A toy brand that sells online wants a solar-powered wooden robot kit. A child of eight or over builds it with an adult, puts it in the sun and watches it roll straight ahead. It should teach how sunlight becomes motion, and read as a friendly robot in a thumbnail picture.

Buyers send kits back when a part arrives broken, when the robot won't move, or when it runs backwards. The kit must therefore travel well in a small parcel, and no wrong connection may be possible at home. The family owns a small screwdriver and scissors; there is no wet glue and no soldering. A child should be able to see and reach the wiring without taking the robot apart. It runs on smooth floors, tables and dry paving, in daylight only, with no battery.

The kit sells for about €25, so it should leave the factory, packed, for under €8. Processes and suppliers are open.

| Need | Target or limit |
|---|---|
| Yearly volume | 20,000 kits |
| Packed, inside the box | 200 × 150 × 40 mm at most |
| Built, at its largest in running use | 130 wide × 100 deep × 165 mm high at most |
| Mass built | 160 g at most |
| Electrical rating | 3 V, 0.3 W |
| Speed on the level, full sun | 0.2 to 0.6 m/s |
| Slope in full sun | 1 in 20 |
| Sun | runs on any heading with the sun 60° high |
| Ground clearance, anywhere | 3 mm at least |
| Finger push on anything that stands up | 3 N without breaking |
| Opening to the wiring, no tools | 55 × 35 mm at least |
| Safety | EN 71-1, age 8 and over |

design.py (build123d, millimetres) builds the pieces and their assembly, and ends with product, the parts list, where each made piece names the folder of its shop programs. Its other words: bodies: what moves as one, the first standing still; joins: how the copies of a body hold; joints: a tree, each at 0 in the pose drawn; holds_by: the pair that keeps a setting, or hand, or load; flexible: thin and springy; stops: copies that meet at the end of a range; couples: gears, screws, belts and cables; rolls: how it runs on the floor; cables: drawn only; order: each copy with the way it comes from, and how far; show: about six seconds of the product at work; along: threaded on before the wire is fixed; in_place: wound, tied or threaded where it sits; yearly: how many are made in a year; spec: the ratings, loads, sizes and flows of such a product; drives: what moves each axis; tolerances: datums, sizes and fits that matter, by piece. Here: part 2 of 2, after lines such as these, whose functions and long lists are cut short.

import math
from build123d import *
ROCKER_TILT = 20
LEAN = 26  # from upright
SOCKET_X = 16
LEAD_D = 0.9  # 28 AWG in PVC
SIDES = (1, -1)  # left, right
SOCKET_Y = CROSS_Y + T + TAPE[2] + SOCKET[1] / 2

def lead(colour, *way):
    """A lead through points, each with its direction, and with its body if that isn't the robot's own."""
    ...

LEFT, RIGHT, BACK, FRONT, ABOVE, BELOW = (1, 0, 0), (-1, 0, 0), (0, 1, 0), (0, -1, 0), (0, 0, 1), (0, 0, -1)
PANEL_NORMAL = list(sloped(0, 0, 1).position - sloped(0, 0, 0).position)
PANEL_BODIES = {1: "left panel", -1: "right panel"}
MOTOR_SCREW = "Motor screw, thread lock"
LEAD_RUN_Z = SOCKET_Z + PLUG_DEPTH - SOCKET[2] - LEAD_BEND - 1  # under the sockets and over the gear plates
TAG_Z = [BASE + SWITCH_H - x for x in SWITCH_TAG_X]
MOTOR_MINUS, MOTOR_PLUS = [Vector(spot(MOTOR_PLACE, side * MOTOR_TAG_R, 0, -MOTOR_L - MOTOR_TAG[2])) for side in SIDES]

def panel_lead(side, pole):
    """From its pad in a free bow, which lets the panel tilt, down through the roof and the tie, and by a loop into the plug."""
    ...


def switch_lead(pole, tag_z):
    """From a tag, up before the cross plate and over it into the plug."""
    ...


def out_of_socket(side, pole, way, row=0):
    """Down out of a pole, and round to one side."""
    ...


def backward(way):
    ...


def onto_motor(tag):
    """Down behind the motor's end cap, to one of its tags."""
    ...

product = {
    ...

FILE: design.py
    # A motor of this size gives about 0.5 mN m at 2800 rpm, and 1.6 mN m on all the 0.24 A of the panels; the two stages pass 80%.
    "drives": [{"joint": "axle", "by": ["Motor-1", "Motor shaft-1"], "rated": 0.0077, "peak": 0.024, "speed": 875, "brake": False}],
    "rolls": {"along": FRONT, "wheels": [["axle", "Wheel-1", "Wheel-2"], ["tail roller", "Tail roller-1"]], "driven_by": "axle"},
    # One rail: the two panels in parallel, 3 V and 0.24 A in full sun. Their four leads come soldered on and crimped in pairs into one plug.
    # The rocker switch, which is the stop, comes with two leads and a plug that passes through its window.
    # The motor comes with both sockets, wired in one loop: panels' plus, switch, motor, panels' minus. Either plug works in either socket.
    # Its red lead is soldered to the tag that turns it anticlockwise, seen from the shaft's end, which rolls the robot face first.
    # The motor has no driver, brake or encoder. The 28 AWG leads bear 0.8 A, the plugs 3 A, the switch 6 A.
    "cables": [
        *[panel_lead(side, pole) for side in SIDES for pole in (1, -1)],
        *[switch_lead(pole, tag_z) for pole, tag_z in zip((-1, 1), TAG_Z)],
        lead("red", *out_of_socket(-1, 1, LEFT), *backward(out_of_socket(1, -1, RIGHT))),
        lead("red", *out_of_socket(1, 1, RIGHT, 1), ((-SOCKET_X, SOCKET_Y + 2 * LEAD_D, LEAD_RUN_Z), RIGHT), *onto_motor(MOTOR_PLUS)),
        lead("black", *out_of_socket(-1, -1, RIGHT), *onto_motor(MOTOR_MINUS)),
    ],
    "order": [
        {"put": ["Gear plate-1"]},
        {"put": ["Knurled pin-1", "Knurled pin-2"], "from": LEFT, "travel": 20},
        {"group": "geared axle", "steps": [{"put": ["Axle-1"]}, {"put": ["Axle gear-1"], "from": RIGHT, "travel": 60}, {"put": ["Spacer-1"], "from": LEFT, "travel": 60}]},
        {"put": ["@geared axle"], "from": RIGHT, "travel": 70},
        {"put": ["Compound gear-1"], "from": RIGHT, "travel": 60},
        {"put": ["Spacer-2"], "from": RIGHT, "travel": 20},
        {"put": ["Tail roller-1"], "from": RIGHT, "travel": 20},
        {"put": ["Spacer-3"], "from": RIGHT, "travel": 20},
        {"group": "motor plate", "steps": [
            {"put": ["Gear plate-2"]},
            {"put": ["Motor-1", "Motor shaft-1"], "from": RIGHT, "travel": 15},
            {"put": [f"{MOTOR_SCREW}-1", f"{MOTOR_SCREW}-2"], "from": LEFT, "travel": 15},
            {"put": ["Pinion-1"], "from": LEFT, "travel": 15}]},
        {"put": ["@motor plate"], "from": RIGHT, "travel": 60},
        {"put": ["Floor-1"], "from": BELOW, "travel": 20},
        {"put": ["Cross plate-1"], "from": BACK, "travel": 40},
        {"put": ["Tape pad-5", "Tape pad-6"], "from": BACK, "travel": 35},
        *[{"put": [f"Socket-{n}", f"Socket pins-{n}"], "from": BACK, "travel": 35} for n in (1, 2)],
        {"put": ["Right wall-1"], "from": RIGHT, "travel": 30},
        {"put": ["Rear door-1"], "from": LEFT, "travel": 20},
        {"group": "switch wall", "steps": [{"put": ["Left wall-1"]}, {"put": ["Switch housing-1", "Switch rocker-1"], "from": LEFT, "travel": 25}]},
        {"put": ["@switch wall"], "from": LEFT, "travel": 45},
        {"put": ["Plug-1", "Plug contacts-1"], "from": ABOVE, "travel": 35},
        {"put": ["Rear plate-1"], "from": BACK, "travel": 25},
        {"put": ["Face plate-1"], "from": FRONT, "travel": 15},
        *[step for n, way, back in ((1, LEFT, RIGHT), (2, RIGHT, LEFT)) for step in (
            {"group": f"wheel {n}", "steps": [{"put": [f"Wheel-{n}"]}, {"put": [f"Wheel hub-{n}"], "from": back, "travel": 10},
                                              {"put": [f"Hub screw-{2 * n - 1}", f"Hub screw-{2 * n}"], "from": back, "travel": 15}]},
            {"put": [f"@wheel {n}"], "from": way, "travel": 15})],
        # The roof is finished on the bench. Its plug goes in while it is held over the open box, and can be reached later through the door.
        {"group": "solar roof", "steps": [
            {"put": ["Roof-1"]},
            {"put": ["Tape pad-1", "Tape pad-2"], "from": ABOVE, "travel": 15},
            *[{"put": [f"Roof leaf-{n}", f"Panel leaf-{n}"], "from": ABOVE, "travel": 15} for n in (1, 2)],
            {"put": ["Tape pad-3", "Tape pad-4"], "from": PANEL_NORMAL, "travel": 30},
            *[{"put": [f"Solar panel-{n}", f"Panel cells-{n}", f"Panel conductors-{n}"], "from": PANEL_NORMAL, "travel": 40} for n in (1, 2)],
            {"put": ["Cable tie-1"], "in_place": "tied"}]},
        {"put": ["Plug-2", "Plug contacts-2"], "from": ABOVE, "travel": 35},
        {"put": ["@solar roof"], "from": ABOVE, "travel": 20},
        {"put": ["Antenna-1", "Antenna-2"], "from": ABOVE, "travel": 60},
        {"put": ["Antenna screw-1", "Antenna screw-2"], "from": FRONT, "travel": 15},
    ],
    "show": [
        {"move": {"door": 90}, "seconds": 0.5},
        {"move": {"door": 0}, "seconds": 0.4},
        *[{"move": {f"{name} tilt": 90 - LEAN - 5}, "seconds": 0.6} for name in PANEL_BODIES.values()],
        {"move": {"switch": 2 * ROCKER_TILT}, "seconds": 0.4},
        {"move": {"axle": 720}, "seconds": 3.4, "steady": True},
        {"move": {"switch": 0}, "seconds": 0.4},
    ],
    # The axle's load is the stalled motor's in full sun, before the gears' losses; a hand on a wheel only drives the gears backward.
    "spec": {"grams": 130, "volts": 3, "watts": 0.3, "use": "toy",
             "loads": [{"joint": "axle", "newton_metres": 0.031}]},
}
